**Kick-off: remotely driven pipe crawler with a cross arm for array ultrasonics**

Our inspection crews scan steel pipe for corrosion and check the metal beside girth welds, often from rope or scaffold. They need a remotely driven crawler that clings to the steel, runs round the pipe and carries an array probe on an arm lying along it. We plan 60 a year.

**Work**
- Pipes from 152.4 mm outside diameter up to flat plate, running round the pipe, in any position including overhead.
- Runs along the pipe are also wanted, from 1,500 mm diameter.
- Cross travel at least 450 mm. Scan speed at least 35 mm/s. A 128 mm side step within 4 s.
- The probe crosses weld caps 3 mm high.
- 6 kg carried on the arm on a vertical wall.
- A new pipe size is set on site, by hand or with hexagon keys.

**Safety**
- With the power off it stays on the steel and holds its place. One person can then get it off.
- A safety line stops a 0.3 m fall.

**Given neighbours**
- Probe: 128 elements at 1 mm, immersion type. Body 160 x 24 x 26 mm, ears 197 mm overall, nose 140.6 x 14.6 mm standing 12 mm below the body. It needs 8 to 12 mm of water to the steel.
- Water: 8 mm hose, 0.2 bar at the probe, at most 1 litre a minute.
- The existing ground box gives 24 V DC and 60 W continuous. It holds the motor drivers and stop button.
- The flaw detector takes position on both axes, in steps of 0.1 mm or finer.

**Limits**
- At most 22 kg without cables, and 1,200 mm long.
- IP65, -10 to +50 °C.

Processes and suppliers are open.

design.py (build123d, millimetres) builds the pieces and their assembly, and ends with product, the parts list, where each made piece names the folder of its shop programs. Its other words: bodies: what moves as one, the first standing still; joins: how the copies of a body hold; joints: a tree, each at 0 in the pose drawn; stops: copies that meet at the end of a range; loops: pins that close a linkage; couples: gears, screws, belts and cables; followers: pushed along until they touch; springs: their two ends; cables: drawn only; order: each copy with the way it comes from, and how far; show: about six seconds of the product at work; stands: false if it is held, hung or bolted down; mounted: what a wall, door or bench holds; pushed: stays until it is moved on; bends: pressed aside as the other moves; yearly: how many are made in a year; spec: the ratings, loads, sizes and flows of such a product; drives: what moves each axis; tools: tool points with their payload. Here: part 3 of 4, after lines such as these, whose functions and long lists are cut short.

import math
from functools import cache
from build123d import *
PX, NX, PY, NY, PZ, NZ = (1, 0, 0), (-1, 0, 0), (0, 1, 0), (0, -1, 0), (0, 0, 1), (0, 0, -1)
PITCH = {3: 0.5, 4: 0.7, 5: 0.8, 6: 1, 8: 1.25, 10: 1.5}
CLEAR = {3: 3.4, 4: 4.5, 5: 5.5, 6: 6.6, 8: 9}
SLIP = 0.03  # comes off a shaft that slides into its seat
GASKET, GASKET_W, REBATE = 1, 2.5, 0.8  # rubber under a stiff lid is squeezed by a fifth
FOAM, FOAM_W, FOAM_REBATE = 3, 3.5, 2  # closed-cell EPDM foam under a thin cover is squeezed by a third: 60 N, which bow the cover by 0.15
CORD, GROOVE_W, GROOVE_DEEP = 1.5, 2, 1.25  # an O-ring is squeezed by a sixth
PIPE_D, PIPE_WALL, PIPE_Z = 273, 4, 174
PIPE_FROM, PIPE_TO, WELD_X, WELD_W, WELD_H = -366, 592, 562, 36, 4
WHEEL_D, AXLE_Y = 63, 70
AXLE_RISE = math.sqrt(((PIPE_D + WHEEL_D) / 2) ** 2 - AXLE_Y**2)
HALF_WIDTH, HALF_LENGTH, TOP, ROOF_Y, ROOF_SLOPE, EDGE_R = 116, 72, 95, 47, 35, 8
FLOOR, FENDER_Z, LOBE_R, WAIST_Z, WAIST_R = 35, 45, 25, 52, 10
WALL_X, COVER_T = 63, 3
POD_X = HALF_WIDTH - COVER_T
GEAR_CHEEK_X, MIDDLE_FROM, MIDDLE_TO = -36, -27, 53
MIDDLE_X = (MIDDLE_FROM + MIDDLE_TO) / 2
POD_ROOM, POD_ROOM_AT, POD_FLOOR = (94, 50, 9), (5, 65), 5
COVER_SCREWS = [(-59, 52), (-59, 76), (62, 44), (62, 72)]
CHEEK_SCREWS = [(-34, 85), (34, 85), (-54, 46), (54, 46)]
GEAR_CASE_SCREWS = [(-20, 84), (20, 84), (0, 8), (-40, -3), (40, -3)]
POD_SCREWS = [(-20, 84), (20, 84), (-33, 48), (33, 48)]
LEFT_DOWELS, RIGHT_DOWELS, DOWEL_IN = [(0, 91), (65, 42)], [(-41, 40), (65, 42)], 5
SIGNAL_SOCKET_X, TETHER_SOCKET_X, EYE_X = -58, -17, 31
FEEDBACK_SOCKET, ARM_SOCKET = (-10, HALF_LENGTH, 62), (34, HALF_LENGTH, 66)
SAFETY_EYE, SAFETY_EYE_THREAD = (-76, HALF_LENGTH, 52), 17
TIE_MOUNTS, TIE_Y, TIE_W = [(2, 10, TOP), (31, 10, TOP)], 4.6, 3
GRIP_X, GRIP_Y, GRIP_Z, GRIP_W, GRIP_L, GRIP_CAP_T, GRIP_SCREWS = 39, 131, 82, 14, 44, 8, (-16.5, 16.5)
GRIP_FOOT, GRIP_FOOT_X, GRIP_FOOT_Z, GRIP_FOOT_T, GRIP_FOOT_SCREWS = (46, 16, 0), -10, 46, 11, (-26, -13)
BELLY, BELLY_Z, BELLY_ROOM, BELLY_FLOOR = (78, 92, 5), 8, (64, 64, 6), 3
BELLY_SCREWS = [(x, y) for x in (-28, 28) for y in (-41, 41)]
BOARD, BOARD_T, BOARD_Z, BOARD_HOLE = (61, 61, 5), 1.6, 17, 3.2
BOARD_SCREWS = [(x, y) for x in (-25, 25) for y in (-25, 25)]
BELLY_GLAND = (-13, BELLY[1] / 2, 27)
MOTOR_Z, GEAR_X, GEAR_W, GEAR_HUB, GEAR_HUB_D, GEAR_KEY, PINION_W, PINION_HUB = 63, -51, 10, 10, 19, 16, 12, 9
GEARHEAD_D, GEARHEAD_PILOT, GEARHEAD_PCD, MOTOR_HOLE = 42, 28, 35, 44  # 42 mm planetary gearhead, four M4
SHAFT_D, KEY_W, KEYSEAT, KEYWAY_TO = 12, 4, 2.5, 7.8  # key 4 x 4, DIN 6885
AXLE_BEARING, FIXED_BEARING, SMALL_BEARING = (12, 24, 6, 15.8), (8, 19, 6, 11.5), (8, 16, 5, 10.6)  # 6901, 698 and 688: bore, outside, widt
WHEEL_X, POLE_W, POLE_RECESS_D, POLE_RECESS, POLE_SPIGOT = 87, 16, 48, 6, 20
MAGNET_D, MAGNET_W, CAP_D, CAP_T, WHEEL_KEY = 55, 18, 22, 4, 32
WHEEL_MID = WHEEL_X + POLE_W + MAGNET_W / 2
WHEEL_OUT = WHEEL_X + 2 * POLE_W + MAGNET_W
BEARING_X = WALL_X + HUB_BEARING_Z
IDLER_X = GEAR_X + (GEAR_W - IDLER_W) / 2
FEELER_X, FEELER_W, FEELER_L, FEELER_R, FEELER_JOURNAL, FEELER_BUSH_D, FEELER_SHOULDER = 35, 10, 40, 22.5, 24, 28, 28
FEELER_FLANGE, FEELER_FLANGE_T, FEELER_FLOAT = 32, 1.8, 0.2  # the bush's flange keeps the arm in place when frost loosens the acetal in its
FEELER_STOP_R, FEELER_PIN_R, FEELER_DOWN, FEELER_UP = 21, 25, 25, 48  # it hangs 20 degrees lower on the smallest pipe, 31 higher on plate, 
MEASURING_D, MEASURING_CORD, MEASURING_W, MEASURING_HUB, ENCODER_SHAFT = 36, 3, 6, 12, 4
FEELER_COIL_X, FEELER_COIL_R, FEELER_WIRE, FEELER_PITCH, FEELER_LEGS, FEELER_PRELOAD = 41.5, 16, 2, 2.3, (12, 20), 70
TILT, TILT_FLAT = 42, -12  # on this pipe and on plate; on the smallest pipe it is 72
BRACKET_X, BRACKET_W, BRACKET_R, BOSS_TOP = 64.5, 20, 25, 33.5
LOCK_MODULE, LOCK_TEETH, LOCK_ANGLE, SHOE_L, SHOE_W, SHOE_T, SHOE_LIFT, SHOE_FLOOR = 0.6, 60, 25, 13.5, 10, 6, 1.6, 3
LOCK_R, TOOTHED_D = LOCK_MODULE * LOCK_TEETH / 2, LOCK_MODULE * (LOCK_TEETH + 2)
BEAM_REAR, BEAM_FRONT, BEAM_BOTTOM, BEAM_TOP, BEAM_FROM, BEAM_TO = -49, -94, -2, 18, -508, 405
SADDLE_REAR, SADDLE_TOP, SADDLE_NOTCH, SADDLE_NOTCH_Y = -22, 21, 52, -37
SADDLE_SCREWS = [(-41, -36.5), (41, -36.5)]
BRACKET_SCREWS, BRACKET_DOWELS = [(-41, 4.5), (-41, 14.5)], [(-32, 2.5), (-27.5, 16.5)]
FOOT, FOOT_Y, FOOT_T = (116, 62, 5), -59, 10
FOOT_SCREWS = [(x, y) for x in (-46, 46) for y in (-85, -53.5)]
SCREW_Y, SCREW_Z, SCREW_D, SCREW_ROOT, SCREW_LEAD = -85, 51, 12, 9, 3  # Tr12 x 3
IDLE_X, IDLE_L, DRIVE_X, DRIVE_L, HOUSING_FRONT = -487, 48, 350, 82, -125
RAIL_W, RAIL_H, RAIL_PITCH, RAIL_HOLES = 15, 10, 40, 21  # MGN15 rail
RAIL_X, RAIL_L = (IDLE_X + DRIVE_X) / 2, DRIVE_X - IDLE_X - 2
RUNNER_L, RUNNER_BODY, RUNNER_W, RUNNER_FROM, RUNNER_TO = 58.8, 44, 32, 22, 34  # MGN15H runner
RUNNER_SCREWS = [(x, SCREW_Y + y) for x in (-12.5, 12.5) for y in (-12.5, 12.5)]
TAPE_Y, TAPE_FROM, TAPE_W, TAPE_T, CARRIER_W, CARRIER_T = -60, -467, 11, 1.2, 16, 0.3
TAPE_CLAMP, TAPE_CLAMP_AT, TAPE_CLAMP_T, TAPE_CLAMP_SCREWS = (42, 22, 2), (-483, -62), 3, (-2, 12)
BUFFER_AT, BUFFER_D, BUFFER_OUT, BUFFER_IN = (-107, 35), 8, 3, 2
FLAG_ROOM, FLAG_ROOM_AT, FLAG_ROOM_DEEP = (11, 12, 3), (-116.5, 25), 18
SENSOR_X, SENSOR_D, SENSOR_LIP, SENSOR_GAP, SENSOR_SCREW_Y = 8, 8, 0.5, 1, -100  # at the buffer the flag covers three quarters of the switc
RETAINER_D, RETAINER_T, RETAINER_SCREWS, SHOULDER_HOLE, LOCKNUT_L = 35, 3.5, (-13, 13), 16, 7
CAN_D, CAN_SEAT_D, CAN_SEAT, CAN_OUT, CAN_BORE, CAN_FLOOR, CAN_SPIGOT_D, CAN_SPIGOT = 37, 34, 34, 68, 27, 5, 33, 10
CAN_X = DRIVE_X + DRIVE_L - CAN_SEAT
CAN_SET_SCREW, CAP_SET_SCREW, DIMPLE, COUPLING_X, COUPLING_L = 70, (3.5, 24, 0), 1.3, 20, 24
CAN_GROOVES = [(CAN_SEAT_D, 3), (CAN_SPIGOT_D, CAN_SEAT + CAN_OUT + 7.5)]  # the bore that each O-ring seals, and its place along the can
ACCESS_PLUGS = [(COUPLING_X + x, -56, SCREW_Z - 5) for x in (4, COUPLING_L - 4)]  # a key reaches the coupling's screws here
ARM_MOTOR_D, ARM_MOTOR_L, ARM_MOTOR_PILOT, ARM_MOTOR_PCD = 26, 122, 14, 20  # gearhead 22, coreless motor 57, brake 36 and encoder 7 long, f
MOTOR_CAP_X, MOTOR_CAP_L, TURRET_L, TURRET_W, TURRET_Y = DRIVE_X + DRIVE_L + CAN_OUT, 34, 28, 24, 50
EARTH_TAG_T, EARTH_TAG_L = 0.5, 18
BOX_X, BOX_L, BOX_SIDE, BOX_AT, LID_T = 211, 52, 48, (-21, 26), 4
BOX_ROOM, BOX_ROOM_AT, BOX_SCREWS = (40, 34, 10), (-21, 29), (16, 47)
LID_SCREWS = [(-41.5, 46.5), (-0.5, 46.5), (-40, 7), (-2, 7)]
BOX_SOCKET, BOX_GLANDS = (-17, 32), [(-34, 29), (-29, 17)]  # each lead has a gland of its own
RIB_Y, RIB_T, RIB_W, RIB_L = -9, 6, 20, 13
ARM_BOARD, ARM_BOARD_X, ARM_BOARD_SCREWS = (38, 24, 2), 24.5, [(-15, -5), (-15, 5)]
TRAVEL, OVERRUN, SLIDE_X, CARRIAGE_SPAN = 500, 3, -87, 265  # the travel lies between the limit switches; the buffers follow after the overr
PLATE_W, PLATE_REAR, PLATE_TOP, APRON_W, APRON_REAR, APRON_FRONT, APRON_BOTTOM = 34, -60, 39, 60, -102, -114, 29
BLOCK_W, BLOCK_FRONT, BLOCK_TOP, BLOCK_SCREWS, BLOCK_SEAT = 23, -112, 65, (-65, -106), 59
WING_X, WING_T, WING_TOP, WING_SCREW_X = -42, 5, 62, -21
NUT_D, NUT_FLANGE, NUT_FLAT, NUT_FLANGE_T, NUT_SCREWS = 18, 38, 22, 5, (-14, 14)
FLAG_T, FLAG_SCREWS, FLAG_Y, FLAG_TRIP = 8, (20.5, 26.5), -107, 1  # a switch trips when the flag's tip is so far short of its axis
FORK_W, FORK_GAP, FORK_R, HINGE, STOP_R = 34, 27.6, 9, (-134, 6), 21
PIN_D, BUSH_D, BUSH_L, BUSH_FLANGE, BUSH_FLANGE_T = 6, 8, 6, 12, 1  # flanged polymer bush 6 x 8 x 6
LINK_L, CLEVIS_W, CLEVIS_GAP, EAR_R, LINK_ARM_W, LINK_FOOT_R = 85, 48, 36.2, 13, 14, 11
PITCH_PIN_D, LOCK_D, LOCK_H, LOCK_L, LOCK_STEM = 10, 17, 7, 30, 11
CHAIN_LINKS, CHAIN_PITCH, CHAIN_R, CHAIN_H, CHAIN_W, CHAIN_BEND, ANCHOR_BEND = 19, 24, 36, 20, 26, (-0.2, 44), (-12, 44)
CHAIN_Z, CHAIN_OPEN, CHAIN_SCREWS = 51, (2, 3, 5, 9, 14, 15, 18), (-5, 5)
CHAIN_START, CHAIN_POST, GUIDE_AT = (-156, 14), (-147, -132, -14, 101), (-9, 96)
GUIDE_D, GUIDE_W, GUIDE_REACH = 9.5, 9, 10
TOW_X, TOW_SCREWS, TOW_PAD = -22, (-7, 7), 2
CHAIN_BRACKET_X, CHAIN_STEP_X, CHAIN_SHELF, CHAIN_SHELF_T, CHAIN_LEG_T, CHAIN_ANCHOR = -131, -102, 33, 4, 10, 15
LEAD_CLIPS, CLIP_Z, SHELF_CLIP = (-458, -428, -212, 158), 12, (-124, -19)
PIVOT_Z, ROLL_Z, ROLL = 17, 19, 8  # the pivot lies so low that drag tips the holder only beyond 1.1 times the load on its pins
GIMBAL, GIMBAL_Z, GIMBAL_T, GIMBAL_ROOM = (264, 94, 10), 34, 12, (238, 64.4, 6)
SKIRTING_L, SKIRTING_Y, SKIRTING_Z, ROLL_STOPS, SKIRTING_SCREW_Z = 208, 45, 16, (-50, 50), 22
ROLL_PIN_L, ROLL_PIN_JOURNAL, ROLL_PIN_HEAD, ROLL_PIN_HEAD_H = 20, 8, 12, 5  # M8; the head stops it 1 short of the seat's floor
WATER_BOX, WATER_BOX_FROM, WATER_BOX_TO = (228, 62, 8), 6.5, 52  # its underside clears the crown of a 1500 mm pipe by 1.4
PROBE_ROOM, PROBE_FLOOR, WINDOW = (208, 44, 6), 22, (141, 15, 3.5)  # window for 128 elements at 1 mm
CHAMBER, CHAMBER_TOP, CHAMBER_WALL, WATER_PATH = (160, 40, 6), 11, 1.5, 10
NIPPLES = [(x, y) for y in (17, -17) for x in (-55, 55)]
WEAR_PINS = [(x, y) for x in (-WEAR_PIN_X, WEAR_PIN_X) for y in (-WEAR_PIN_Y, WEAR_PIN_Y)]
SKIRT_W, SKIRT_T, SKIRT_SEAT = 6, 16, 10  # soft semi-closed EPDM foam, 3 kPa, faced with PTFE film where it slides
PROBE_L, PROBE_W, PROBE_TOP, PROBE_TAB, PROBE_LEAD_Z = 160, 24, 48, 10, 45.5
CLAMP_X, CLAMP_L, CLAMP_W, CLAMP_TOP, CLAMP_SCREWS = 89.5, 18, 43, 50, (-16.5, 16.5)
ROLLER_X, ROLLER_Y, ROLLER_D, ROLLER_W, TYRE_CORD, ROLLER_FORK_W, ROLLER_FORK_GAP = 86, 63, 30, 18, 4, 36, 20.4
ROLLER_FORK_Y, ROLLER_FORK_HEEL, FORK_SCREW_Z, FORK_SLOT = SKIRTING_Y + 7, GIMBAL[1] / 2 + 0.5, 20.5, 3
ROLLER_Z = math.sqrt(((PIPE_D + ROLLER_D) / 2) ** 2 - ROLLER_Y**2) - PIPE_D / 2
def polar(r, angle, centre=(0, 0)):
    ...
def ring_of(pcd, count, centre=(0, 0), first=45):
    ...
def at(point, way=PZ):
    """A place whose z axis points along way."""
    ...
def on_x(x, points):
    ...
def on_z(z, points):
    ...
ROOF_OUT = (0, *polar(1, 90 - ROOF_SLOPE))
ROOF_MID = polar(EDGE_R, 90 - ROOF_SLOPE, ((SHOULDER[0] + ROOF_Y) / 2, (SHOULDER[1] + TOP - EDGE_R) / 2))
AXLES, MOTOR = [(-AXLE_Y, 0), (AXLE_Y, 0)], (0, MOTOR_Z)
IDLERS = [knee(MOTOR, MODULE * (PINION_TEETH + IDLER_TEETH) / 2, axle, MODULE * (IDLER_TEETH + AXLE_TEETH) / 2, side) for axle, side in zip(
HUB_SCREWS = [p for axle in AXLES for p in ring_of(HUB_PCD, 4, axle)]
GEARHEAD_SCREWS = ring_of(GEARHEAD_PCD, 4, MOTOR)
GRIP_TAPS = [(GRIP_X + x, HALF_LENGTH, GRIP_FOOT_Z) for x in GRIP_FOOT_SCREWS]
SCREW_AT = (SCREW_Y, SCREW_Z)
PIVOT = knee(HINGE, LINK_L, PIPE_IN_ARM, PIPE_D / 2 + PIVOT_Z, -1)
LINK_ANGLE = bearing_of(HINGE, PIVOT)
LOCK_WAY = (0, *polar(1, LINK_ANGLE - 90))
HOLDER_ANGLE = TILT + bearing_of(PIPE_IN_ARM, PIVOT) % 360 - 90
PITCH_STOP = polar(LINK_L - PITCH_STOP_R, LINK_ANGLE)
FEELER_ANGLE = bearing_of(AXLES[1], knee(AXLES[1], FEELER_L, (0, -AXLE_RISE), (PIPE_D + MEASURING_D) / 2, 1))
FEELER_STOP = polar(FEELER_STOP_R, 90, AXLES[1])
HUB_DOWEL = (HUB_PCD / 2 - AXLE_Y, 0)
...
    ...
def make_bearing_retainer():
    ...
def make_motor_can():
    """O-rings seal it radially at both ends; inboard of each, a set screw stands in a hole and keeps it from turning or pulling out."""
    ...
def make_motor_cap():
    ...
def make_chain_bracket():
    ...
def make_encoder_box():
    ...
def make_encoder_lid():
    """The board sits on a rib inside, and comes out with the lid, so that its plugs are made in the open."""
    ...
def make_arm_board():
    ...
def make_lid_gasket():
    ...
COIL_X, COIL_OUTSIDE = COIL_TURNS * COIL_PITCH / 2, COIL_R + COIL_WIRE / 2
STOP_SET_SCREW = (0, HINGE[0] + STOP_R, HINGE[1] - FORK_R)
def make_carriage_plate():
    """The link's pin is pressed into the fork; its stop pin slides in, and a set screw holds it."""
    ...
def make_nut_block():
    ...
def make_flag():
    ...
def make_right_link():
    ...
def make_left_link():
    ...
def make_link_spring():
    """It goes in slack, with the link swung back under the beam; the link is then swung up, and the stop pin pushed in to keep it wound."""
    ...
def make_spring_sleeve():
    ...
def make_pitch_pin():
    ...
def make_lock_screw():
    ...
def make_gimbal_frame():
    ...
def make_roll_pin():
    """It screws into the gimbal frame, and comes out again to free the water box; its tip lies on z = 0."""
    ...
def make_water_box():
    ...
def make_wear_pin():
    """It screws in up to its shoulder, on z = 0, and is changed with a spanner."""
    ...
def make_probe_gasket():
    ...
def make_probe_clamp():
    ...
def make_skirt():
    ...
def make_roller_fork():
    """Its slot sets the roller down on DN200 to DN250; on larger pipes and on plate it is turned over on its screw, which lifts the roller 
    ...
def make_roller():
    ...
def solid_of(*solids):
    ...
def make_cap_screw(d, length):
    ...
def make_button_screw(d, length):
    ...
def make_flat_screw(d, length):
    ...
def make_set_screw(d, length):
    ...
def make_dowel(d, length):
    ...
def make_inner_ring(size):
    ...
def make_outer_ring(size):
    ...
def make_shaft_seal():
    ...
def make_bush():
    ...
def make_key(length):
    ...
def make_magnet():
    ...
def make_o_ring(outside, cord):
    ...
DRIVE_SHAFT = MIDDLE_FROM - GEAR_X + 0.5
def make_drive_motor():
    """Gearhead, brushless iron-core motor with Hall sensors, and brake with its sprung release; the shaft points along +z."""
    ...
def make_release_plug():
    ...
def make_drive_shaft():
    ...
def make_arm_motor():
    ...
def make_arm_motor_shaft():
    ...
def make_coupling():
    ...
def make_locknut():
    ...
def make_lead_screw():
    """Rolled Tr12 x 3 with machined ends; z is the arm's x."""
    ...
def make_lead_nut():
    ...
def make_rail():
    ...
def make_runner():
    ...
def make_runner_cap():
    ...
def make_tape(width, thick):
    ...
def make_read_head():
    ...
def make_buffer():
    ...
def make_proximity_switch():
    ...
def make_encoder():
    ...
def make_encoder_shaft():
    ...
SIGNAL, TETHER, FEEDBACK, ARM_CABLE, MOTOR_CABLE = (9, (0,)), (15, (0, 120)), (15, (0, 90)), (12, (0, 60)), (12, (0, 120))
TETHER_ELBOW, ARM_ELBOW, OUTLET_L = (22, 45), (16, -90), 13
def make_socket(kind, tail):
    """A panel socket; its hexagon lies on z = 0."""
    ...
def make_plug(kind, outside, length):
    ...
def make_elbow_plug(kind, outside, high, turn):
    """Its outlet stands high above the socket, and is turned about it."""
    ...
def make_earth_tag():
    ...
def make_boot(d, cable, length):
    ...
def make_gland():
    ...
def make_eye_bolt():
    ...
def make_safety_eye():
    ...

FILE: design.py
@cache
def make_hose_guide():
    """A P-clip with its screw on the origin; hose and lead pass along y."""
    eye = (GUIDE_REACH, GUIDE_D / 2 + 1)
    with BuildPart() as clip:
        prism(facing(GUIDE_W / 2), band([(-4, 0, 0), (*eye, eye[1]), (3.6, 3, -1), (-4, 2, 0)]), GUIDE_W)
        prism(facing(GUIDE_W / 2), disc(GUIDE_D, eye), GUIDE_W, Mode.SUBTRACT)
        bored([(0, 0, 2)], PZ, CLEAR[3], 2)
    return clip.part


@cache
def make_tie_mount(side, screw):
    with BuildPart() as mount:
        prism(level(0), pad((side, side, 2)), 2)
        for way in (-1, 1):
            prism(level(2), patch(way * side / 5, way * side / 2.5, -side / 2.5, side / 2.5, 0.5), 2.5)
        if screw:
            bored([(0, 0, 2)], PZ, CLEAR[screw], 2)
            prism(level(2), pad((side, TIE_W + 0.2, 0), (0, TIE_Y)), 1.2, Mode.SUBTRACT)
    return mount.part


@cache
def make_mount_tie():
    """It is threaded through the two bridges of a roof mount."""
    loop = lambda less: band([(-9, 4, 2 - less), (9, 4, 2 - less), (-1.5, 10.5, 10.5 - less)])
    with BuildPart() as tie:
        prism(facing(TIE_Y + TIE_W / 2), loop(0) - loop(1), TIE_W)
        prism(facing(TIE_Y + 2), patch(-3.5, 0.5, 20.3, 24, 0.5), 4)
    return tie.part


@cache
def make_cable_tie(d):
    with BuildPart() as tie:
        add(tube([(d + 2, -1.5, 1.5)], d, 0))
        prism(level(-2), patch(d / 2 + 0.3, d / 2 + 4, -2, 2, 0.5), 4)
    return tie.part


CHAIN_HEEL = 5  # an outer plate's heel butts on the link before it


def chain_plates(inner, x0, x1, pin):
    """The two side plates from x0 to x1 of a drag chain link, inner or outer, round about pin and hollow at the other end."""
    r, near = CHAIN_H / 2, CHAIN_W / 2 - (4.2 if inner else 2)
    other = pin + (-CHAIN_PITCH if inner else CHAIN_PITCH)
    for side in (-1, 1):
        plane = level(side * near)
        prism(plane, patch(x0, x1, -r, r), side * 2)
        prism(plane, disc(CHAIN_H, (pin, 0)), side * 2)
        if not inner:
            prism(plane, patch(0.03 - CHAIN_HEEL, 0, -r, 1 - r), side * 2)
        if abs((x0 if inner else x1) - other) < r:
            prism(plane, disc(CHAIN_H + 0.6, (other, 0)), side * 2, Mode.SUBTRACT)
            prism(plane, patch(other - 9, other + 9, 0, r), side * 2, Mode.SUBTRACT)
        prism(plane, disc(6 if inner else 6.2, (pin, 0)), side * (4.2 if inner else 2), Mode.ADD if inner else Mode.SUBTRACT)


def chain_web(x0, x1):
    for side in (-1, 1):
        prism(level(side * CHAIN_W / 2), patch(x0, x1, -CHAIN_H / 2, CHAIN_H / 2), -side * 4.2)


def chain_bar(x0, x1, side):
    prism(level(-CHAIN_W / 2 + 3), patch(x0, x1, side * (CHAIN_H / 2 - 2), side * CHAIN_H / 2), CHAIN_W - 6)


@cache
def make_chain_link(shut):
    mid = CHAIN_PITCH / 2
    with BuildPart() as link:
        chain_plates(False, 0, CHAIN_PITCH - CHAIN_HEEL, 0)
        chain_plates(True, 3, CHAIN_PITCH, CHAIN_PITCH)
        chain_web(mid - 1.6, mid + 1.6)
        chain_bar(mid - 3, mid + 3, 1)
        if shut:
            chain_bar(mid - 3, mid + 3, -1)
        else:
            tip = -CHAIN_H / 2 - 15
            prism(level(CHAIN_W / 2), patch(mid - 4.5, mid + 4.5, 1 - CHAIN_H / 2, tip), -2)
            prism(level(CHAIN_W / 2), disc(5, (mid, tip)), -2, Mode.SUBTRACT)
    return link.part


def chain_end(sign, screws, under):
    """An end bracket: it runs along sign from its pin, and is screwed down through a floor that stands proud by under."""
    tip, floor = screws[-1][0] + sign * 4.5, -sign
    with BuildPart() as end:
        chain_plates(sign < 0, *sorted((0, tip)), 0)
        chain_web(*sorted((sign * 11, tip)))
        prism(level(-CHAIN_W / 2), band([(sign * 5, -floor * CHAIN_H / 2, 0), (tip, -floor * CHAIN_H / 2, 0), (tip, floor * 6, 0)]), CHAIN_W, Mode.SUBTRACT)
        prism(level(-CHAIN_W / 2), patch(sign * 11, tip, floor * (CHAIN_H / 2 - 2), floor * (CHAIN_H / 2 + under)), CHAIN_W)
        bored([(x, floor * (CHAIN_H / 2 + under), z) for x, z in screws], (0, floor, 0), CLEAR[3], 2 + under)
    return end.part


@cache
def make_chain_anchor():
    return chain_end(-1, [(-CHAIN_ANCHOR, z) for z in CHAIN_SCREWS], 0)


@cache
def make_chain_tow():
    return chain_end(1, [(x - TOW_X, 0) for x in TOW_SCREWS], TOW_PAD)


@cache
def make_probe():
    with BuildPart() as probe:
        prism(level(PROBE_FLOOR), pad((PROBE_L, PROBE_W, 2)), PROBE_TOP - PROBE_FLOOR)
        prism(level(PROBE_FLOOR), pad((2 * CLAMP_X + CLAMP_L, PROBE_W, 2)), PROBE_TAB)
        prism(level(WATER_PATH), pad(WINDOW, grow=-0.2), PROBE_FLOOR - WATER_PATH)
        add(at((PROBE_L / 2 - 4, 0, PROBE_LEAD_Z), PX) * rod([(10, 0, 20)]))
        bored([(56, 0, PROBE_TOP)], PZ, 4, 2)
    return probe.part


NIPPLE_TOP, NIPPLE_SEAT, NIPPLE_THREAD = 16, 3, 4


@cache
def make_nipple():
    """A 2.5 mm key turns it through its tube's bore."""
    with BuildPart() as nipple:
        add(rod([(5, -NIPPLE_THREAD, 0), (8, 0, NIPPLE_TOP - 3), (6, NIPPLE_TOP - 3, NIPPLE_TOP - 1.5), (7.6, NIPPLE_TOP - 1.5, NIPPLE_TOP)], 0.3))
        bored([(0, 0, NIPPLE_TOP)], PZ, 4, NIPPLE_TOP - NIPPLE_SEAT)
        prism(level(-NIPPLE_THREAD), hexagon(2.5), NIPPLE_THREAD + NIPPLE_SEAT, Mode.SUBTRACT)
    return nipple.part


@cache
def make_push_fitting():
    with BuildPart() as fitting:
        add(tube([(14, 4, 18), (11.5, 18, 24), (14, 24, 38)], 6, 0.6))
        prism(facing(4), disc(5.6, (-5.8, 21)), 8)
        bored([(-5.8, 6, 21)], PY, 3.2, 12)
    return fitting.part


@cache
def make_push_collar():
    return solid_of(tube([(14.5, 0, 4)], 6, 0.6))


@cache
def make_reducer():
    return solid_of(spun([*shaft([(11, 0, 9), (9, 9, 18)]), (6, 18), (6, 9), (8, 9), (8, 0)]))


@cache
def make_y_piece():
    with BuildPart() as piece:
        add(rod([(7, -11, 2)]))
        for lean in (-25, 25):
            add(Rot(0, lean, 0) * rod([(6.5, 0, 13)]))
    return piece.part


@cache
def make_pipe():
    inside, half = PIPE_D - 2 * PIPE_WALL, WELD_W / 2
    return solid_of(spun([(inside, PIPE_FROM), (PIPE_D, PIPE_FROM), (PIPE_D, WELD_X - half), (PIPE_D + 2 * WELD_H, WELD_X - half / 3), (PIPE_D + 2 * WELD_H, WELD_X + half / 3),
                          (PIPE_D, WELD_X + half), (PIPE_D, PIPE_TO), (inside, PIPE_TO)]))


# Where the main groups stand

PIPE = Pos(0, 0, PIPE_Z)
CRAWLER = PIPE * Pos(0, 0, AXLE_RISE)
ARM = CRAWLER * Pos(0, -AXLE_Y, 0) * Rot(TILT, 0, 0)
CARRIAGES = [ARM * Pos(SLIDE_X + side * CARRIAGE_SPAN / 2, 0, 0) for side in (-1, 1)]
HOLDER = PIPE * Rot(HOLDER_ANGLE, 0, 0) * Pos(SLIDE_X, 0, PIPE_D / 2)
AXLE_PLACES = [CRAWLER * at((0, *axle), PX) * Rot(0, 0, turn) for axle, turn in zip(AXLES, AXLE_TURNS)]
DRIVE = CRAWLER * at((MIDDLE_FROM, *MOTOR), NX)
BELLY_PLACE = CRAWLER * Pos(MIDDLE_X, 0, 0)
IDLE_END, DRIVE_END, BOX = ARM * Pos(IDLE_X, 0, 0), ARM * Pos(DRIVE_X, 0, 0), ARM * Pos(BOX_X, 0, 0)
SCREW = ARM * at((0, *SCREW_AT), PX)
ARM_MOTOR = ARM * at((CAN_X + CAN_FLOOR, *SCREW_AT), NX)

MOTOR_CAP = ARM * Pos(MOTOR_CAP_X, *SCREW_AT)
FEELER = CRAWLER * Pos(FEELER_X, *AXLES[1]) * Rot(FEELER_ANGLE, 0, 0)
ENCODER = FEELER * at((FEELER_W / 2, FEELER_L, 0), NX)
FEELER_COIL = CRAWLER * at((FEELER_COIL_X, *AXLES[1]), PX) * Rot(0, 0, FEELER_COIL_FROM)
SHOES = [ARM * Pos(side * (BRACKET_X + BRACKET_W / 2), 0, LOCK_R) * Rot(0, 0, 90 - 90 * side) for side in (-1, 1)]
ARM_BOARD_PLACE = BOX * at((ARM_BOARD_X, RIB_Y, BOX_ROOM_AT[1]), NY)
ROLLERS = [HOLDER * Pos(side * ROLLER_X, 0, 0) for side in (-1, 1)]
LINKS = [ARM * Pos(*pin, CHAIN_Z) * Rot(0, 0, heading) for pin, heading in zip(chain_pins(LINK_HEADINGS), LINK_HEADINGS)]
TOW = ARM * Pos(*CHAIN_END, CHAIN_Z)
SIGNAL_PLUG = CRAWLER * at((SIGNAL_SOCKET_X, *ROOF_MID), ROOF_OUT)
TETHER_PLUG = CRAWLER * at((TETHER_SOCKET_X, *ROOF_MID), ROOF_OUT)
EYE = CRAWLER * at((EYE_X, *ROOF_MID), ROOF_OUT)
FEEDBACK_PLUG, ARM_PLUG, GRIP = CRAWLER * at(FEEDBACK_SOCKET, PY), CRAWLER * at(ARM_SOCKET, PY), CRAWLER * Pos(GRIP_X, 0, 0)
GUIDE = ARM * at((CHAIN_POST[1], *GUIDE_AT), PX)
BOX_PLUG = BOX * at((-LID_T, *BOX_SOCKET), NX)
MOTOR_PLUG = MOTOR_CAP * at((TURRET_L / 2, TURRET_Y + EARTH_TAG_T, 0), PY)
GLANDS = [BOX * at((x, *p), way) for x, way in ((-LID_T, NX), (BOX_L, PX)) for p in BOX_GLANDS] + [BELLY_PLACE * at(BELLY_GLAND, PY)]
SWITCHES = [end * at((side * SENSOR_X, SENSOR_Y + SENSOR_LIP, FLAG_ROOM_AT[1]), PY) for end, side in ((IDLE_END, -1), (DRIVE_END, 1))]
FITTING = HOLDER * at((-97, -1, 105), (0.62, -0.78, 0))
Y_PIECES = [HOLDER * Plane(p, (-way[1], way[0], 0), way).location for p, way in (((-43, -63, 105), (0.7, -0.7, 0)), ((14, -72, 105), (1, -0.2, 0)), ((9, -138, 105), (0.7, -0.7, 0)))]
TETHER_TIE, REDUCER = CRAWLER * Plane((200, 128, 73), PY, (1, 0, -0.2)).location, CRAWLER * at((25, 28, 107), NY)
BUNDLE_TIE, LEAD_TIE = ARM * Plane((54, -25, 62), (-0.5, -1, 0), (1, -0.5, -0.6)).location, ARM * at((94, -39, 34), (1, -0.25, -0.3))
CLIPS = [*(ARM * at((x, BEAM_REAR, CLIP_Z), PY) for x in LEAD_CLIPS), ARM * Pos(*SHELF_CLIP, CHAIN_SHELF + CHAIN_SHELF_T)]
SIDES = (-1, 1)
FLIP = Rot(180, 0, 0)


def outward(place, side, z):
    """A place at z on one side of an axle's middle, looking outward."""
    return place * Pos(0, 0, side * z) * (FLIP if side < 0 else Rot(0, 0, 0))


def wheel_places(z):
    return [outward(axle, side, z) for axle in AXLE_PLACES for side in SIDES]


def hub_places(z):
    return [CRAWLER * at((side * z, *axle), (side, 0, 0)) for axle in AXLES for side in SIDES]


def places(frame, points, way):
    return [frame * at(p, way) for p in points]


if __name__ == "__main__":
    idler_bearings = [CRAWLER * at((IDLER_X + k * AXLE_BEARING[2], *idler), PX) for idler in IDLERS for k in (0, 1)]
    fixed_bearings = [SCREW * Pos(0, 0, DRIVE_X + k * FIXED_BEARING[2]) for k in (0, 1)]
    idle_bearing = SCREW * Pos(0, 0, IDLE_X - SMALL_BEARING[2] - 1)
    runners = [c * Pos(0, SCREW_Y, BEAM_TOP) for c in CARRIAGES]
    assembly = Compound(children=[
        PIPE * at((0, 0, 0), PX) * make_pipe(),  # Pipe-1
        CRAWLER * make_gear_housing(),  # Gear housing-1
        CRAWLER * make_gear_cheek(),  # Gear cheek-1
        CRAWLER * make_motor_housing(),  # Motor housing-1
        CRAWLER * make_right_cheek(),  # Right cheek-1
        CRAWLER * make_motor_pod(),  # Motor pod-1
        CRAWLER * at((-HALF_WIDTH, 0, 0), PX) * make_side_cover(),  # Side cover-1
        CRAWLER * at((POD_X, 0, 0), PX) * make_motor_cover(),  # Motor cover-1
        CRAWLER * at((HALF_WIDTH, *MOTOR), PX) * make_release_plug(),  # Release plug-1
        *[CRAWLER * at((x, *POD_ROOM_AT), PX) * make_cover_gasket() for x in (FOAM_REBATE - POD_X - FOAM, POD_X - FOAM_REBATE)],  # Cover gasket
        *[p * make_button_screw(3, 8) for side in SIDES for p in places(CRAWLER, on_x(side * HALF_WIDTH, COVER_SCREWS), (side, 0, 0))],  # Cover screw
        *[p * make_cap_screw(4, 12) for p in places(CRAWLER, on_x(GEAR_CHEEK_X + 4.4, CHEEK_SCREWS), NX) + places(CRAWLER, on_x(WALL_X - 5.4, CHEEK_SCREWS), PX)],  # Cheek screw
        *[p * make_cap_screw(4, 30) for p in places(CRAWLER, on_x(4.5 - WALL_X, GEAR_CASE_SCREWS), NX)],  # Gear case screw
        *[p * make_cap_screw(4, 12) for p in places(CRAWLER, on_x(WALL_X + POD_FLOOR, POD_SCREWS), PX)],  # Pod screw
        *[p * make_dowel(4, 10) for p in places(CRAWLER, on_x(MIDDLE_FROM - DOWEL_IN, LEFT_DOWELS), PX)],  # Left dowel
        *[p * make_dowel(4, 20) for p in places(CRAWLER, on_x(MIDDLE_TO - DOWEL_IN, RIGHT_DOWELS), PX)],  # Right dowel
        BELLY_PLACE * make_belly_box(),  # Belly box-1
        BELLY_PLACE * Pos(0, 0, FLOOR - REBATE) * make_belly_gasket(),  # Belly gasket-1
        *[p * make_cap_screw(3, 30) for p in places(BELLY_PLACE, on_z(BELLY_Z + 3, BELLY_SCREWS), NZ)],  # Belly screw
        BELLY_PLACE * Pos(0, 0, BOARD_Z) * make_junction_board(),  # Junction board-1
        *[p * make_cap_screw(3, 6) for p in places(BELLY_PLACE, on_z(BOARD_Z + BOARD_T, BOARD_SCREWS), PZ)],  # Board screw
        DRIVE * make_drive_motor(),  # Drive motor-1
        DRIVE * make_drive_shaft(),  # Drive shaft-1
        *[p * make_cap_screw(4, 12) for p in places(CRAWLER, on_x(GEAR_CHEEK_X + 4.4, GEARHEAD_SCREWS), NX)],  # Gearhead screw
        DRIVE * Pos(SHAFT_D / 2 - KEYSEAT, 0, 15) * make_key(GEAR_KEY),  # Pinion key-1
        CRAWLER * at((GEAR_X - 1, *MOTOR), PX) * make_pinion(),  # Pinion-1
        *[CRAWLER * at((IDLER_X, *idler), PX) * make_idler_pin() for idler in IDLERS],  # Idler pin
        *[CRAWLER * at((IDLER_X, *idler), PX) * Rot(0, 0, turn) * make_idler() for idler, turn in zip(IDLERS, IDLER_TURNS)],  # Idler
        *[p * make_inner_ring(AXLE_BEARING) for p in idler_bearings],  # Idler bearing inner
        *[p * make_outer_ring(AXLE_BEARING) for p in idler_bearings],  # Idler bearing outer
        CRAWLER * at((MIDDLE_FROM, *AXLES[0]), PX) * make_axle_tube(),  # Axle tube-1
        CRAWLER * at((MIDDLE_FROM, *AXLES[1]), PX) * make_rear_tube(),  # Rear tube-1
        *[p * make_toothed_hub() for p in hub_places(WALL_X)[:2]],  # Toothed hub
        *[p * make_hub() for p in hub_places(WALL_X)[2:]],  # Hub
        *[CRAWLER * at((side * (WALL_X - 4), *HUB_DOWEL), (side, 0, 0)) * make_dowel(3, 8) for side in SIDES],  # Hub dowel
        *[p * make_cap_screw(3, 12) for side in SIDES for p in places(CRAWLER, on_x(side * (MIDDLE_TO + 3.4), HUB_SCREWS), (-side, 0, 0))],  # Hub screw
        *[p * make_inner_ring(AXLE_BEARING) for p in hub_places(BEARING_X)],  # Axle bearing inner
        *[p * make_outer_ring(AXLE_BEARING) for p in hub_places(BEARING_X)],  # Axle bearing outer
        *[p * make_shaft_seal() for p in hub_places(BEARING_X + AXLE_BEARING[2] + 0.5)],  # Shaft seal
        *[p * make_axle() for p in AXLE_PLACES],  # Axle
        *[p * Pos(0, 0, GEAR_X) * make_axle_gear() for p in AXLE_PLACES],  # Axle gear
        *[p * Pos(SHAFT_D / 2 - KEYSEAT, 0, AXLE_KEYS[2][0]) * make_key(GEAR_KEY) for p in AXLE_PLACES],  # Gear key
        *[p * Pos(0, 0, -BEARING_X) * make_gear_spacer() for p in AXLE_PLACES],  # Gear spacer
        *[p * make_seal_sleeve() for p in wheel_places(BEARING_X + AXLE_BEARING[2])],  # Seal sleeve
        *[p * Pos(SHAFT_D / 2 - KEYSEAT, 0, 0) * make_key(WHEEL_KEY) for p in wheel_places(WHEEL_MID)],  # Wheel key
        *[p * make_pole_ring() for p in wheel_places(WHEEL_X) + [q * FLIP for q in wheel_places(WHEEL_OUT)]],  # Pole ring
        *[p * make_magnet() for p in wheel_places(WHEEL_X + POLE_W)],  # Magnet
        *[p * make_magnet_sleeve() for p in wheel_places(WHEEL_X + POLE_W)],  # Magnet sleeve
        *[p * make_shaft_cap() for p in [*wheel_places(WHEEL_OUT - POLE_RECESS), DRIVE * Pos(0, 0, DRIVE_SHAFT + 0.5)]],  # Shaft cap
        *[p * Pos(0, 0, CAP_T) * make_flat_screw(5, 12) for p in [*wheel_places(WHEEL_OUT - POLE_RECESS), DRIVE * Pos(0, 0, DRIVE_SHAFT + 0.5)]],  # Shaft cap screw
        SIGNAL_PLUG * make_socket(SIGNAL, 7),  # Signal socket-1
        SIGNAL_PLUG * make_plug(SIGNAL, 10, 16),  # Signal plug-1
        TETHER_PLUG * make_socket(TETHER, 9),  # Tether socket-1
        FEEDBACK_PLUG * make_socket(FEEDBACK, 9),  # Feedback socket-1
        *[p * make_socket(ARM_CABLE, 9) for p in (ARM_PLUG, BOX_PLUG)],  # Socket
        MOTOR_PLUG * make_socket(MOTOR_CABLE, 9),  # Motor socket-1
        MOTOR_PLUG * Pos(0, 0, -EARTH_TAG_T) * make_earth_tag(),  # Earth tag-1
        TETHER_PLUG * make_elbow_plug(TETHER, 15, *TETHER_ELBOW),  # Tether plug-1
        FEEDBACK_PLUG * make_plug(FEEDBACK, 15, 32),  # Feedback plug-1
        ARM_PLUG * make_elbow_plug(ARM_CABLE, 13, *ARM_ELBOW),  # Arm plug-1
        BOX_PLUG * make_plug(ARM_CABLE, 15, 48),  # Box plug-1
        MOTOR_PLUG * make_plug(MOTOR_CABLE, 12, 56),  # Motor plug-1
        BOX_PLUG * Pos(0, 0, 48) * make_boot(14, 6, 16),  # Plug boot-1
        EYE * make_eye_bolt(),  # Eye bolt-1
        CRAWLER * at(SAFETY_EYE, PY) * make_safety_eye(),  # Safety eye-1
        GRIP * make_cable_bracket(),  # Cable bracket-1
        *[p * Pos(0, 0, GRIP_FOOT_T) * make_cap_screw(6, 20) for p in places(CRAWLER, GRIP_TAPS, PY)],  # Cable bracket screw
        GRIP * make_cable_cap(),  # Cable cap-1
        *[GRIP * Pos(0, GRIP_Y + y, GRIP_Z + GRIP_CAP_T - 4) * make_cap_screw(4, 12) for y in GRIP_SCREWS],  # Cable cap screw
        *[p * make_tie_mount(20, 3) for p in places(CRAWLER, TIE_MOUNTS, PZ)],  # Tie mount
        *[p * Pos(0, 0, 2) * make_cap_screw(3, 6) for p in places(CRAWLER, TIE_MOUNTS, PZ)],  # Tie mount screw
        *[p * make_mount_tie() for p in places(CRAWLER, TIE_MOUNTS, PZ)],  # Mount tie
        *[ARM * Pos(x, 0, 0) * make_arm_bracket() for x in (-BRACKET_X - BRACKET_W, BRACKET_X)],  # Arm bracket
        *[ARM * at((side * x, 0, 0), (side * way, 0, 0)) * make_tilt_bush() for x, way in ((BRACKET_X, 1), (BRACKET_X + BRACKET_W, -1)) for side in SIDES],  # Tilt bush
        *[p * make_lock_shoe() for p in SHOES],  # Lock shoe
        *[p * Pos(0, 0, SHOE_FLOOR) * make_thumb_screw() for p in SHOES],  # Thumb screw
        ARM * make_saddle(),  # Saddle-1
        *[p * make_dowel(5, 16) for side in SIDES for p in places(ARM, on_x(side * (BRACKET_X - 8), BRACKET_DOWELS), (side, 0, 0))],  # Saddle dowel
        ARM * make_chain_bracket(),  # Chain bracket-1
        GUIDE * make_hose_guide(),  # Hose guide-1
        GUIDE * Pos(0, 0, 2) * make_cap_screw(3, 8),  # Hose guide screw-1
        *[p * make_cap_screw(5, 40) for p in places(ARM, on_x(-BRACKET_X - BRACKET_W - CHAIN_LEG_T, BRACKET_SCREWS), NX)],  # Left bracket screw
        *[p * make_cap_screw(5, 30) for p in places(ARM, on_x(BRACKET_X + BRACKET_W, BRACKET_SCREWS), PX)],  # Right bracket screw
        *[p * make_cap_screw(8, 25) for p in places(ARM, on_z(SADDLE_TOP - 8, SADDLE_SCREWS), PZ)],  # Saddle screw
        ARM * Pos(0, 0, BEAM_BOTTOM - FOOT_T) * make_beam_foot(),  # Beam foot-1
        *[p * make_cap_screw(4, 12) for p in places(ARM, on_z(BEAM_BOTTOM - FOOT_T + 4.4, FOOT_SCREWS), NZ)],  # Foot screw
        ARM * make_beam(),  # Beam-1
        ARM * Pos(RAIL_X, SCREW_Y, BEAM_TOP) * make_rail(),  # Rail-1
        *[p * Pos(0, 0, RAIL_H - 4.5) * make_cap_screw(3, 12) for p in places(ARM, RAIL_TAPS, PZ)],  # Rail screw
        ARM * Pos(0, TAPE_Y, BEAM_TOP) * make_tape(CARRIER_W, CARRIER_T),  # Carrier tape-1
        ARM * Pos(0, TAPE_Y, BEAM_TOP + CARRIER_T) * make_tape(TAPE_W, TAPE_T),  # Scale tape-1
        ARM * Pos(*TAPE_CLAMP_AT, BEAM_TOP) * make_tape_clamp(),  # Tape clamp-1
        *[p * Pos(0, 0, TAPE_CLAMP_T) * make_button_screw(4, 8) for p in places(ARM, TAPE_CLAMP_TAPS, PZ)],  # Tape clamp screw
        IDLE_END * make_idle_housing(),  # Idle housing-1
        DRIVE_END * make_drive_housing(),  # Drive housing-1
        *[ARM * at((x, HOUSING_FRONT + 13, z), NY) * make_cap_screw(5, 25) for x, _, z in HOUSING_TAPS],  # Housing screw
        *[end * at((0, *BUFFER_AT), way) * make_buffer() for end, way in ((IDLE_END, PX), (DRIVE_END, NX))],  # Buffer
        *[p * make_proximity_switch() for p in SWITCHES],  # Limit switch
        *[end * at((side * SENSOR_X, SENSOR_SCREW_Y, FLAG_ROOM_AT[1] - SENSOR_D / 2 - 6), NZ) * make_set_screw(3, 6) for end, side in zip((IDLE_END, DRIVE_END), SIDES)],  # Switch set screw
        SCREW * make_lead_screw(),  # Lead screw-1
        *[p * make_inner_ring(FIXED_BEARING) for p in fixed_bearings],  # Fixed bearing inner
        *[p * make_outer_ring(FIXED_BEARING) for p in fixed_bearings],  # Fixed bearing outer
        idle_bearing * make_inner_ring(SMALL_BEARING),  # Screw bearing inner-1
        idle_bearing * make_outer_ring(SMALL_BEARING),  # Screw bearing outer-1
        DRIVE_END * at((0, *SCREW_AT), NX) * make_bearing_retainer(),  # Bearing retainer-1
        *[DRIVE_END * at((-RETAINER_T, SCREW_Y + y, SCREW_Z), NX) * make_flat_screw(3, 8) for y in RETAINER_SCREWS],  # Retainer screw
        SCREW * Pos(0, 0, DRIVE_X + 2 * FIXED_BEARING[2]) * make_locknut(),  # Locknut-1
        SCREW * Pos(0, 0, DRIVE_X + COUPLING_X) * make_coupling(),  # Coupling-1
        SCREW * Pos(0, 0, CAN_X) * make_motor_can(),  # Motor can-1
        DRIVE_END * at((CAN_SET_SCREW, SCREW_Y, SCREW_Z - CAN_SEAT_D / 2 + DIMPLE - 12), NZ) * make_set_screw(4, 12),  # Can set screw-1
        SCREW * Pos(0, 0, CAN_X + CAN_GROOVES[0][1]) * make_o_ring(CAN_SEAT_D + 2 * (CORD - GROOVE_DEEP), CORD),  # Can seal-1
        *[p * make_set_screw(6, 6) for p in places(DRIVE_END, ACCESS_PLUGS, PY)],  # Access plug
        ARM_MOTOR * make_arm_motor(),  # Arm motor-1
        ARM_MOTOR * make_arm_motor_shaft(),  # Arm motor shaft-1
        *[p * make_cap_screw(3, 10) for p in places(ARM_MOTOR, on_z(CAN_FLOOR, ring_of(ARM_MOTOR_PCD, 4)), PZ)],  # Arm motor screw
        MOTOR_CAP * make_motor_cap(),  # Motor cap-1
        SCREW * Pos(0, 0, CAN_X + CAN_GROOVES[1][1]) * make_o_ring(CAN_SPIGOT_D + 2 * (CORD - GROOVE_DEEP), CORD),  # Cap seal-1
        MOTOR_CAP * at((CAP_SET_SCREW[0], CAN_SPIGOT_D / 2 - DIMPLE + 8, 0), PY) * make_set_screw(3, 8),  # Cap set screw-1
        BOX * make_encoder_box(),  # Encoder box-1
        BOX * at((-LID_T, 0, 0), PX) * make_encoder_lid(),  # Encoder lid-1
        BOX * at((REBATE - GASKET, *BOX_ROOM_AT), PX) * make_lid_gasket(),  # Lid gasket-1
        *[p * make_button_screw(3, 10) for p in places(BOX, on_x(-LID_T, LID_SCREWS), NX)],  # Lid screw
        *[p * make_flat_screw(4, 50) for p in places(ARM, BOX_HOLES, NY)],  # Box screw
        *[p * make_gland() for p in GLANDS],  # Gland
        ARM_BOARD_PLACE * make_arm_board(),  # Arm board-1
        *[p * make_cap_screw(3, 6) for p in places(ARM_BOARD_PLACE, on_z(BOARD_T, ARM_BOARD_SCREWS), PZ)],  # Arm board screw
        *[p * Rot(0, 0, 90) * make_tie_mount(11, 0) for p in CLIPS],  # Lead clip
        BUNDLE_TIE * make_cable_tie(10),  # Bundle tie-1
        LEAD_TIE * make_cable_tie(8),  # Lead tie-1
        FEELER * make_feeler_arm(),  # Feeler arm-1
        CRAWLER * at((FEELER_SHOULDER + FEELER_FLOAT, *AXLES[1]), PX) * make_feeler_bush(),  # Feeler bush-1
        FEELER * at((0.5 - FEELER_W / 2, FEELER_PIN_R, 0), PX) * make_dowel(4, 22),  # Feeler pin-1
        CRAWLER * at((WALL_X - 1, *FEELER_STOP), NX) * make_dowel(4, 30),  # Feeler stop-1
        FEELER_COIL * make_feeler_spring(),  # Feeler spring-1
        ENCODER * make_encoder(),  # Encoder-1
        ENCODER * make_encoder_shaft(),  # Encoder shaft-1
        ENCODER * Pos(0, 0, FEELER_W + 1) * make_measuring_wheel(),  # Measuring wheel-1
        ENCODER * Pos(0, 0, FEELER_W + 1 + MEASURING_W / 2) * make_o_ring(MEASURING_D, MEASURING_CORD),  # Measuring tyre-1
        ENCODER * Pos(0, 0, FEELER_W + 1) * at(MEASURING_SCREW, PX) * make_set_screw(3, 4),  # Wheel set screw-1
        *[p * make_runner() for p in runners],  # Runner
        *[p * Rot(0, 0, turn) * Pos(RUNNER_BODY / 2, 0, 0) * make_runner_cap() for p in runners for turn in (0, 180)],  # Runner cap
        *[c * make_carriage_plate() for c in CARRIAGES],  # Carriage plate
        *[p * make_flat_screw(3, 8) for c in CARRIAGES for p in places(c, on_z(PLATE_TOP, RUNNER_SCREWS), PZ)],  # Runner screw
        *[c * make_nut_block() for c in CARRIAGES],  # Nut block
        *[c * Pos(0, y, BLOCK_SEAT) * make_cap_screw(4, 25) for c in CARRIAGES for y in BLOCK_SCREWS],  # Block screw
        *[c * at((BLOCK_W / 2, *SCREW_AT), PX) * make_lead_nut() for c in CARRIAGES],  # Lead nut
        *[c * at((BLOCK_W / 2 + NUT_FLANGE_T, SCREW_Y + y, SCREW_Z), PX) * make_button_screw(4, 12) for c in CARRIAGES for y in NUT_SCREWS],  # Nut screw
        *[c * Pos(0, SCREW_Y - 3, BLOCK_TOP) * make_tie_mount(11, 0) for c in CARRIAGES],  # Hose clip
        CARRIAGES[0] * Pos(0, FLAG_Y, APRON_BOTTOM) * Rot(0, 180, 0) * make_flag(),  # Flag-1
        CARRIAGES[1] * Pos(0, FLAG_Y, APRON_BOTTOM - FLAG_T) * make_flag(),  # Flag-2
        *[c * at((side * x, FLAG_Y, APRON_BOTTOM - FLAG_T), NZ) * make_button_screw(3, 16) for c, side in zip(CARRIAGES, SIDES) for x in FLAG_SCREWS],  # Flag screw
        CARRIAGES[1] * make_read_head(),  # Read head-1
        *[CARRIAGES[1] * at((WING_SCREW_X, PLATE_REAR + 4, CHAIN_Z + z), PY) * make_button_screw(3, 8) for z in CHAIN_SCREWS],  # Read head screw
        ARM * Pos(*CHAIN_START, CHAIN_Z) * Rot(0, 0, 180) * make_chain_anchor(),  # Chain anchor-1
        *[p * make_chain_link(True) for k, p in enumerate(LINKS, 1) if k not in CHAIN_OPEN],  # Chain link
        *[p * make_chain_link(False) for k, p in enumerate(LINKS, 1) if k in CHAIN_OPEN],  # Open chain link
        TOW * make_chain_tow(),  # Chain tow-1
        *[ARM * at((CHAIN_START[0] + CHAIN_ANCHOR, CHAIN_START[1] - CHAIN_H / 2 + 2, CHAIN_Z + z), PY) * make_button_screw(3, 6) for z in CHAIN_SCREWS],  # Anchor screw
        *[CARRIAGES[0] * at((x, PLATE_REAR + TOW_PAD + 2, CHAIN_Z), PY) * make_button_screw(3, 8) for x in TOW_SCREWS],  # Tow screw
        CARRIAGES[0] * Pos(0, *HINGE) * make_left_link(),  # Left link-1
        CARRIAGES[1] * Pos(0, *HINGE) * make_right_link(),  # Right link-1
        *[c * at((-25, *HINGE), PX) * make_dowel(PIN_D, 50) for c in CARRIAGES],  # Link pin
        *[c * at((-22.5, HINGE[0] + STOP_R, HINGE[1]), PX) * make_dowel(4, 45) for c in CARRIAGES],  # Stop pin
        *[c * at(STOP_SET_SCREW, NZ) * Pos(0, 0, 8 - FORK_R) * make_set_screw(3, 6) for c in CARRIAGES],  # Stop set screw
        *[c * at((side * CLEVIS_GAP / 2, *HINGE), (-side, 0, 0)) * make_bush() for c in CARRIAGES for side in SIDES],  # Link bush
        *[c * at((0.2 - FORK_GAP / 2, *HINGE), PX) * make_spring_sleeve() for c in CARRIAGES],  # Spring sleeve
        *[c * Plane((-COIL_X, *HINGE), NZ, PX).location * make_link_spring() for c in CARRIAGES],  # Link spring
        *[HOLDER * at((side * PITCH_PIN_X, 0, PIVOT_Z), (side, 0, 0)) * make_pitch_pin() for side in SIDES],  # Pitch pin
        *[c * at((side * LINK_MID_X, *polar((PITCH_PIN_D - SLIP) / 2, LINK_ANGLE - 90, PIVOT)), LOCK_WAY) * make_lock_screw() for c, side in zip(CARRIAGES, SIDES)],  # Lock screw
        *[c * at((side * CLEVIS_W / 2, HINGE[0] + PITCH_STOP[0], HINGE[1] + PITCH_STOP[1]), (side, 0, 0)) * make_button_screw(4, 30) for c, side in zip(CARRIAGES, SIDES)],  # Pitch stop screw
        HOLDER * make_gimbal_frame(),  # Gimbal frame-1
        *[HOLDER * at((side * GIMBAL[0] / 2, 0, PIVOT_Z), (side, 0, 0)) * make_bush() for side in SIDES],  # Pitch bush

        *[HOLDER * at((0, side * (SKIRTING_Y - ROLL_PIN_L), ROLL_Z), (0, side, 0)) * make_roll_pin() for side in SIDES],  # Roll pin
        *[HOLDER * at((x, SKIRTING_Y, SKIRTING_SCREW_Z), PY) * make_cap_screw(4, 20) for x in ROLL_STOPS],  # Roll stop screw
        *[p * make_roller_fork() for p in ROLLERS],  # Roller fork
        *[p * at((0, ROLLER_FORK_Y, FORK_SCREW_Z), PY) * make_cap_screw(4, 16) for p in ROLLERS],  # Fork screw
        *[p * at((-ROLLER_FORK_W / 2, ROLLER_Y, ROLLER_Z), PX) * make_dowel(PIN_D, ROLLER_FORK_W) for p in ROLLERS],  # Roller pin
        *[p * at((0, ROLLER_Y, ROLLER_Z), PX) * make_roller() for p in ROLLERS],  # Roller
        *[p * at((0, ROLLER_Y, ROLLER_Z), PX) * make_o_ring(ROLLER_D, TYRE_CORD) for p in ROLLERS],  # Tyre
        *[p * at((side * ROLLER_W / 2, ROLLER_Y, ROLLER_Z), (side, 0, 0)) * make_bush() for p in ROLLERS for side in SIDES],  # Roller bush
        HOLDER * make_water_box(),  # Water box-1
        *[HOLDER * at((0, side * WATER_BOX[1] / 2, ROLL_Z), (0, side, 0)) * make_bush() for side in SIDES],  # Roll bush
        HOLDER * Pos(0, 0, SKIRT_SEAT - SKIRT_T) * make_skirt(),  # Skirt-1
        *[p * make_wear_pin() for p in places(HOLDER, on_z(WATER_BOX_FROM, WEAR_PINS), PZ)],  # Wear pin
        HOLDER * Pos(0, 0, PROBE_FLOOR - REBATE) * make_probe_gasket(),  # Probe gasket-1
        HOLDER * make_probe(),  # Probe-1
        HOLDER * at((PROBE_L / 2 + 16, 0, PROBE_LEAD_Z), PX) * make_boot(10, 7.5, 18),  # Probe boot-1
        *[HOLDER * Pos(side * CLAMP_X, 0, 0) * make_probe_clamp() for side in SIDES],  # Probe clamp
        *[HOLDER * Pos(side * CLAMP_X, y, CLAMP_TOP - 4.5) * make_cap_screw(4, 30) for side in SIDES for y in CLAMP_SCREWS],  # Clamp screw
        *[p * make_nipple() for p in places(HOLDER, on_z(PROBE_FLOOR, NIPPLES), PZ)],  # Nipple
        TETHER_TIE * Rot(0, 0, -90) * make_cable_tie(16),  # Tether tie-1
        REDUCER * make_reducer(),  # Hose reducer-1
        FITTING * make_push_fitting(),  # Push fitting-1
        *[FITTING * Pos(0, 0, z) * make_push_collar() for z in (0, 38)],  # Push collar
        *[p * make_y_piece() for p in Y_PIECES],  # Y piece
    ])


# The product's description

GREY, PALE, STEEL, BLACK = "#a9aaa8 anodised aluminium", "#c2c3c1 anodised aluminium", "stainless steel", "black plastic"
ALUMINIUM, STAINLESS = "aluminium 6061-T6", "stainless steel 303"


def made(material, finish, *names):
    return {name: {"folder": name.lower().replace(" ", "_"), "material": material, "finish": finish} for name in names}


def standard(size, *names):
    return {name: {"bought": size, "finish": STEEL} for name in names}


def unit(name, finish, material, grams, threads=(), **more):
    return {"bought": name, "finish": finish, "material": material, "grams": grams, **({"threads": list(threads)} if threads else {}), **more}


def thread(male, d, start, end, pitch=None):
    return {"male": male, "d": d, "pitch": pitch or PITCH[d], "from": list(start), "to": list(end)}


def some(name, *numbers):
    return [f"{name}-{n}" for n in numbers]


def many(name, last, first=1):
    return some(name, *range(first, last + 1))


def spot(frame, *point):
    return [round(v, 3) for v in (frame * Pos(*point)).position]


def aim(frame, way):
    return [round(v, 5) for v in (frame * Pos(*way)).position - frame.position]


def put(copies, frame=None, way=None, travel=30):
    copies = [copies] if isinstance(copies, str) else copies
    return {"put": copies, **({"from": aim(frame, way), "travel": travel} if way else {})}


def group(name, *steps):
    return {"group": name, "steps": list(steps)}


def hinge(name, on, moves, frame, point, way=PX, **more):
    return {"name": name, "type": "hinge", "on": on, "moves": moves, "at": spot(frame, *point), "axis": aim(frame, way), **more}


def rings(name, number):
    return [f"{name} bearing inner-{number}", f"{name} bearing outer-{number}"]


def wheel(k):
    return [f"Seal sleeve-{k}", f"Wheel key-{k}", f"Pole ring-{k}", f"Pole ring-{k + 4}", f"Magnet-{k}", f"Magnet sleeve-{k}", f"Shaft cap-{k}", f"Shaft cap screw-{k}", f"Axle bearing inner-{k}"]


def carriage(k):
    return [*(f"{name}-{k}" for name in ("Runner", "Carriage plate", "Nut block", "Lead nut", "Hose clip", "Flag", "Link pin", "Stop pin", "Stop set screw", "Spring sleeve", "Link spring")),
            *(f"{name}-{n}" for name in ("Runner cap", "Block screw", "Nut screw", "Flag screw") for n in (2 * k - 1, 2 * k)), *many("Runner screw", 4 * k, 4 * k - 3)]


CHAIN_COPIES = [f"Open chain link-{CHAIN_OPEN.index(k) + 1}" if k in CHAIN_OPEN else f"Chain link-{k - sum(n < k for n in CHAIN_OPEN)}" for k in range(1, CHAIN_LINKS + 1)] + ["Chain tow-1"]
CHAIN = "drag chain 15 x 18 inside, pitch 24, radius 36"
DRIVE_MOTOR = "geared brushless motor 24 V 30 W 3000 rpm with Hall sensors, 156:1, with spring-applied brake 0.2 N m, 24 V 6 W, with hand release that springs shut"
CROSS_MOTOR = "geared coreless DC motor 26 x 57, 24 V 20 W 4200 rpm, 5.2:1, with spring-applied brake 0.1 N m, 24 V 5 W, and encoder"
SCREW_SET = "lead screw Tr12 x 3, rolled stainless, ends machined, with two flanged brass nuts"
WHEEL_ENCODER = "sealed incremental encoder 18 mm, 800 lines, 5 V"
RUNNER, FITTING_NAME, PROBE = "ball runner MGN15H, stainless", "push-in straight fitting 6 mm", "ultrasonic array probe, 128 elements, 5 MHz, immersion"

PIECES = {
    **made(ALUMINIUM, GREY, "Gear housing", "Motor housing", "Motor pod", "Arm bracket", "Saddle", "Beam foot", "Chain bracket", "Idle housing", "Drive housing", "Motor can", "Motor cap", "Encoder box",
           "Feeler arm", "Axle tube", "Rear tube", "Left link", "Right link", "Probe clamp", "Cable bracket"),
    **made(ALUMINIUM, PALE, "Gear cheek", "Right cheek", "Side cover", "Motor cover", "Tape clamp", "Bearing retainer", "Encoder lid", "Carriage plate", "Nut block", "Gimbal frame", "Water box", "Roller fork", "Roller"),
    **made(ALUMINIUM, "black anodised aluminium", "Belly box", "Cable cap"),
    **made("aluminium 6063-T6", PALE, "Beam"),
    **made(STAINLESS, STEEL, "Hub", "Toothed hub", "Lock shoe", "Axle", "Seal sleeve", "Gear spacer", "Shaft cap", "Idler pin", "Measuring wheel", "Pitch pin", "Lock screw", "Roll pin"),
    **made("stainless steel 420", STEEL, "Wear pin"),
    **made("stainless steel 430", STEEL, "Flag"),
    **made("alloy steel 42CrMo4", "blackened steel", "Pinion", "Idler", "Axle gear"),
    **made("mild steel S235", "nickel", "Pole ring"),
    **made("acetal (POM)", BLACK, "Magnet sleeve", "Spring sleeve", "Feeler bush", "Tilt bush"),
    **made("brass C360", "brass", "Thumb screw"),
    **made("rubber NBR", "black rubber", "Belly gasket", "Lid gasket", "Probe gasket"),
    **made("foam", "black foam", "Skirt", "Cover gasket"),
    **made("stainless spring steel 301", STEEL, "Link spring", "Feeler spring"),
    **made("FR4", "green", "Junction board", "Arm board"),
    **standard("ISO4762 M3x6", "Board screw", "Arm board screw", "Tie mount screw"),
    **standard("ISO4762 M3x8", "Hose guide screw"),
    **standard("ISO4762 M3x10", "Arm motor screw"),
    **standard("ISO4762 M3x12", "Hub screw", "Rail screw"),
    **standard("ISO4762 M3x30", "Belly screw"),
    **standard("ISO4762 M4x12", "Cheek screw", "Pod screw", "Gearhead screw", "Foot screw", "Cable cap screw"),
    **standard("ISO4762 M4x16", "Fork screw"),
    **standard("ISO4762 M4x20", "Roll stop screw"),
    **standard("ISO4762 M4x25", "Block screw"),
    **standard("ISO4762 M4x30", "Gear case screw", "Clamp screw"),
    **standard("ISO4762 M5x25", "Housing screw"),
    **standard("ISO4762 M5x30", "Right bracket screw"),
    **standard("ISO4762 M5x40", "Left bracket screw"),
    **standard("ISO4762 M6x20", "Cable bracket screw"),
    **standard("ISO4762 M8x25", "Saddle screw"),
    **standard("ISO7380 M3x6", "Anchor screw"),
    **standard("ISO7380 M3x8", "Cover screw", "Read head screw", "Tow screw"),
    **standard("ISO7380 M3x10", "Lid screw"),
    **standard("ISO7380 M3x16", "Flag screw"),
    **standard("ISO7380 M4x8", "Tape clamp screw"),
    **standard("ISO7380 M4x12", "Nut screw"),
    **standard("ISO7380 M4x30", "Pitch stop screw"),
    **standard("ISO10642 M3x8", "Retainer screw", "Runner screw"),
    **standard("ISO10642 M4x50", "Box screw"),
    **standard("ISO10642 M5x12", "Shaft cap screw"),
    **standard("ISO4026 M3x4", "Wheel set screw"),
    **standard("ISO4026 M3x6", "Switch set screw", "Stop set screw"),
    **standard("ISO4026 M3x8", "Cap set screw"),
    **standard("ISO4026 M4x12", "Can set screw"),
    **standard("ISO4026 M6x6", "Access plug"),
    **standard("ISO2338 3x8", "Hub dowel"),
    **standard("ISO2338 4x10", "Left dowel"),
    **standard("ISO2338 4x20", "Right dowel"),
    **standard("ISO2338 4x22", "Feeler pin"),
    **standard("ISO2338 4x30", "Feeler stop"),
    **standard("ISO2338 4x45", "Stop pin"),
    **standard("ISO2338 5x16", "Saddle dowel"),
    **standard("ISO2338 6x36", "Roller pin"),
    **standard("ISO2338 6x50", "Link pin"),
    # All bearings are stainless, with two rubber seals
    **standard("BEARING 688", "Screw bearing inner", "Screw bearing outer"),
    **standard("BEARING 698", "Fixed bearing inner", "Fixed bearing outer"),
    **standard("BEARING 6901", "Axle bearing inner", "Axle bearing outer", "Idler bearing inner", "Idler bearing outer"),
    # The tyres are drawn as they lie, stretched
    "Tyre": {"bought": "ORING 20x4", "finish": "black rubber"},
    "Measuring tyre": {"bought": "ORING 28x3", "finish": "black rubber"},
    "Can seal": {"bought": "ORING 31.5x1.5", "finish": "black rubber"},
    "Cap seal": {"bought": "ORING 30.5x1.5", "finish": "black rubber"},
    # The pipe is the workpiece and no part of the scanner; it is listed as the base that the scanner stands on
    "Pipe": {"bought": "galvanised steel pipe DN250, 273 x 4, with a girth weld", "finish": "#b4b5b7 steel", "material": "mild steel S235"},
    "Drive motor": unit(DRIVE_MOTOR, "black paint", "steel", 820, [thread(False, 4, (*p, 0), (*p, -10)) for p in ring_of(GEARHEAD_PCD, 4)]),
    "Drive shaft": unit(DRIVE_MOTOR, STEEL, "steel", 45, [thread(False, 5, (0, 0, DRIVE_SHAFT), (0, 0, DRIVE_SHAFT - 12))]),
    "Arm motor": unit(CROSS_MOTOR, "black paint", "steel", 330, [thread(False, 3, (*p, 0), (*p, -7)) for p in ring_of(ARM_MOTOR_PCD, 4)]),
    "Arm motor shaft": unit(CROSS_MOTOR, STEEL, "steel", 7),
    "Encoder": unit(WHEEL_ENCODER, STEEL, "stainless steel 303", 16, [thread(True, 9, (0, 0, 0), (0, 0, FEELER_W), 0.5)]),
    "Encoder shaft": unit(WHEEL_ENCODER, STEEL, "stainless steel 303", 2),
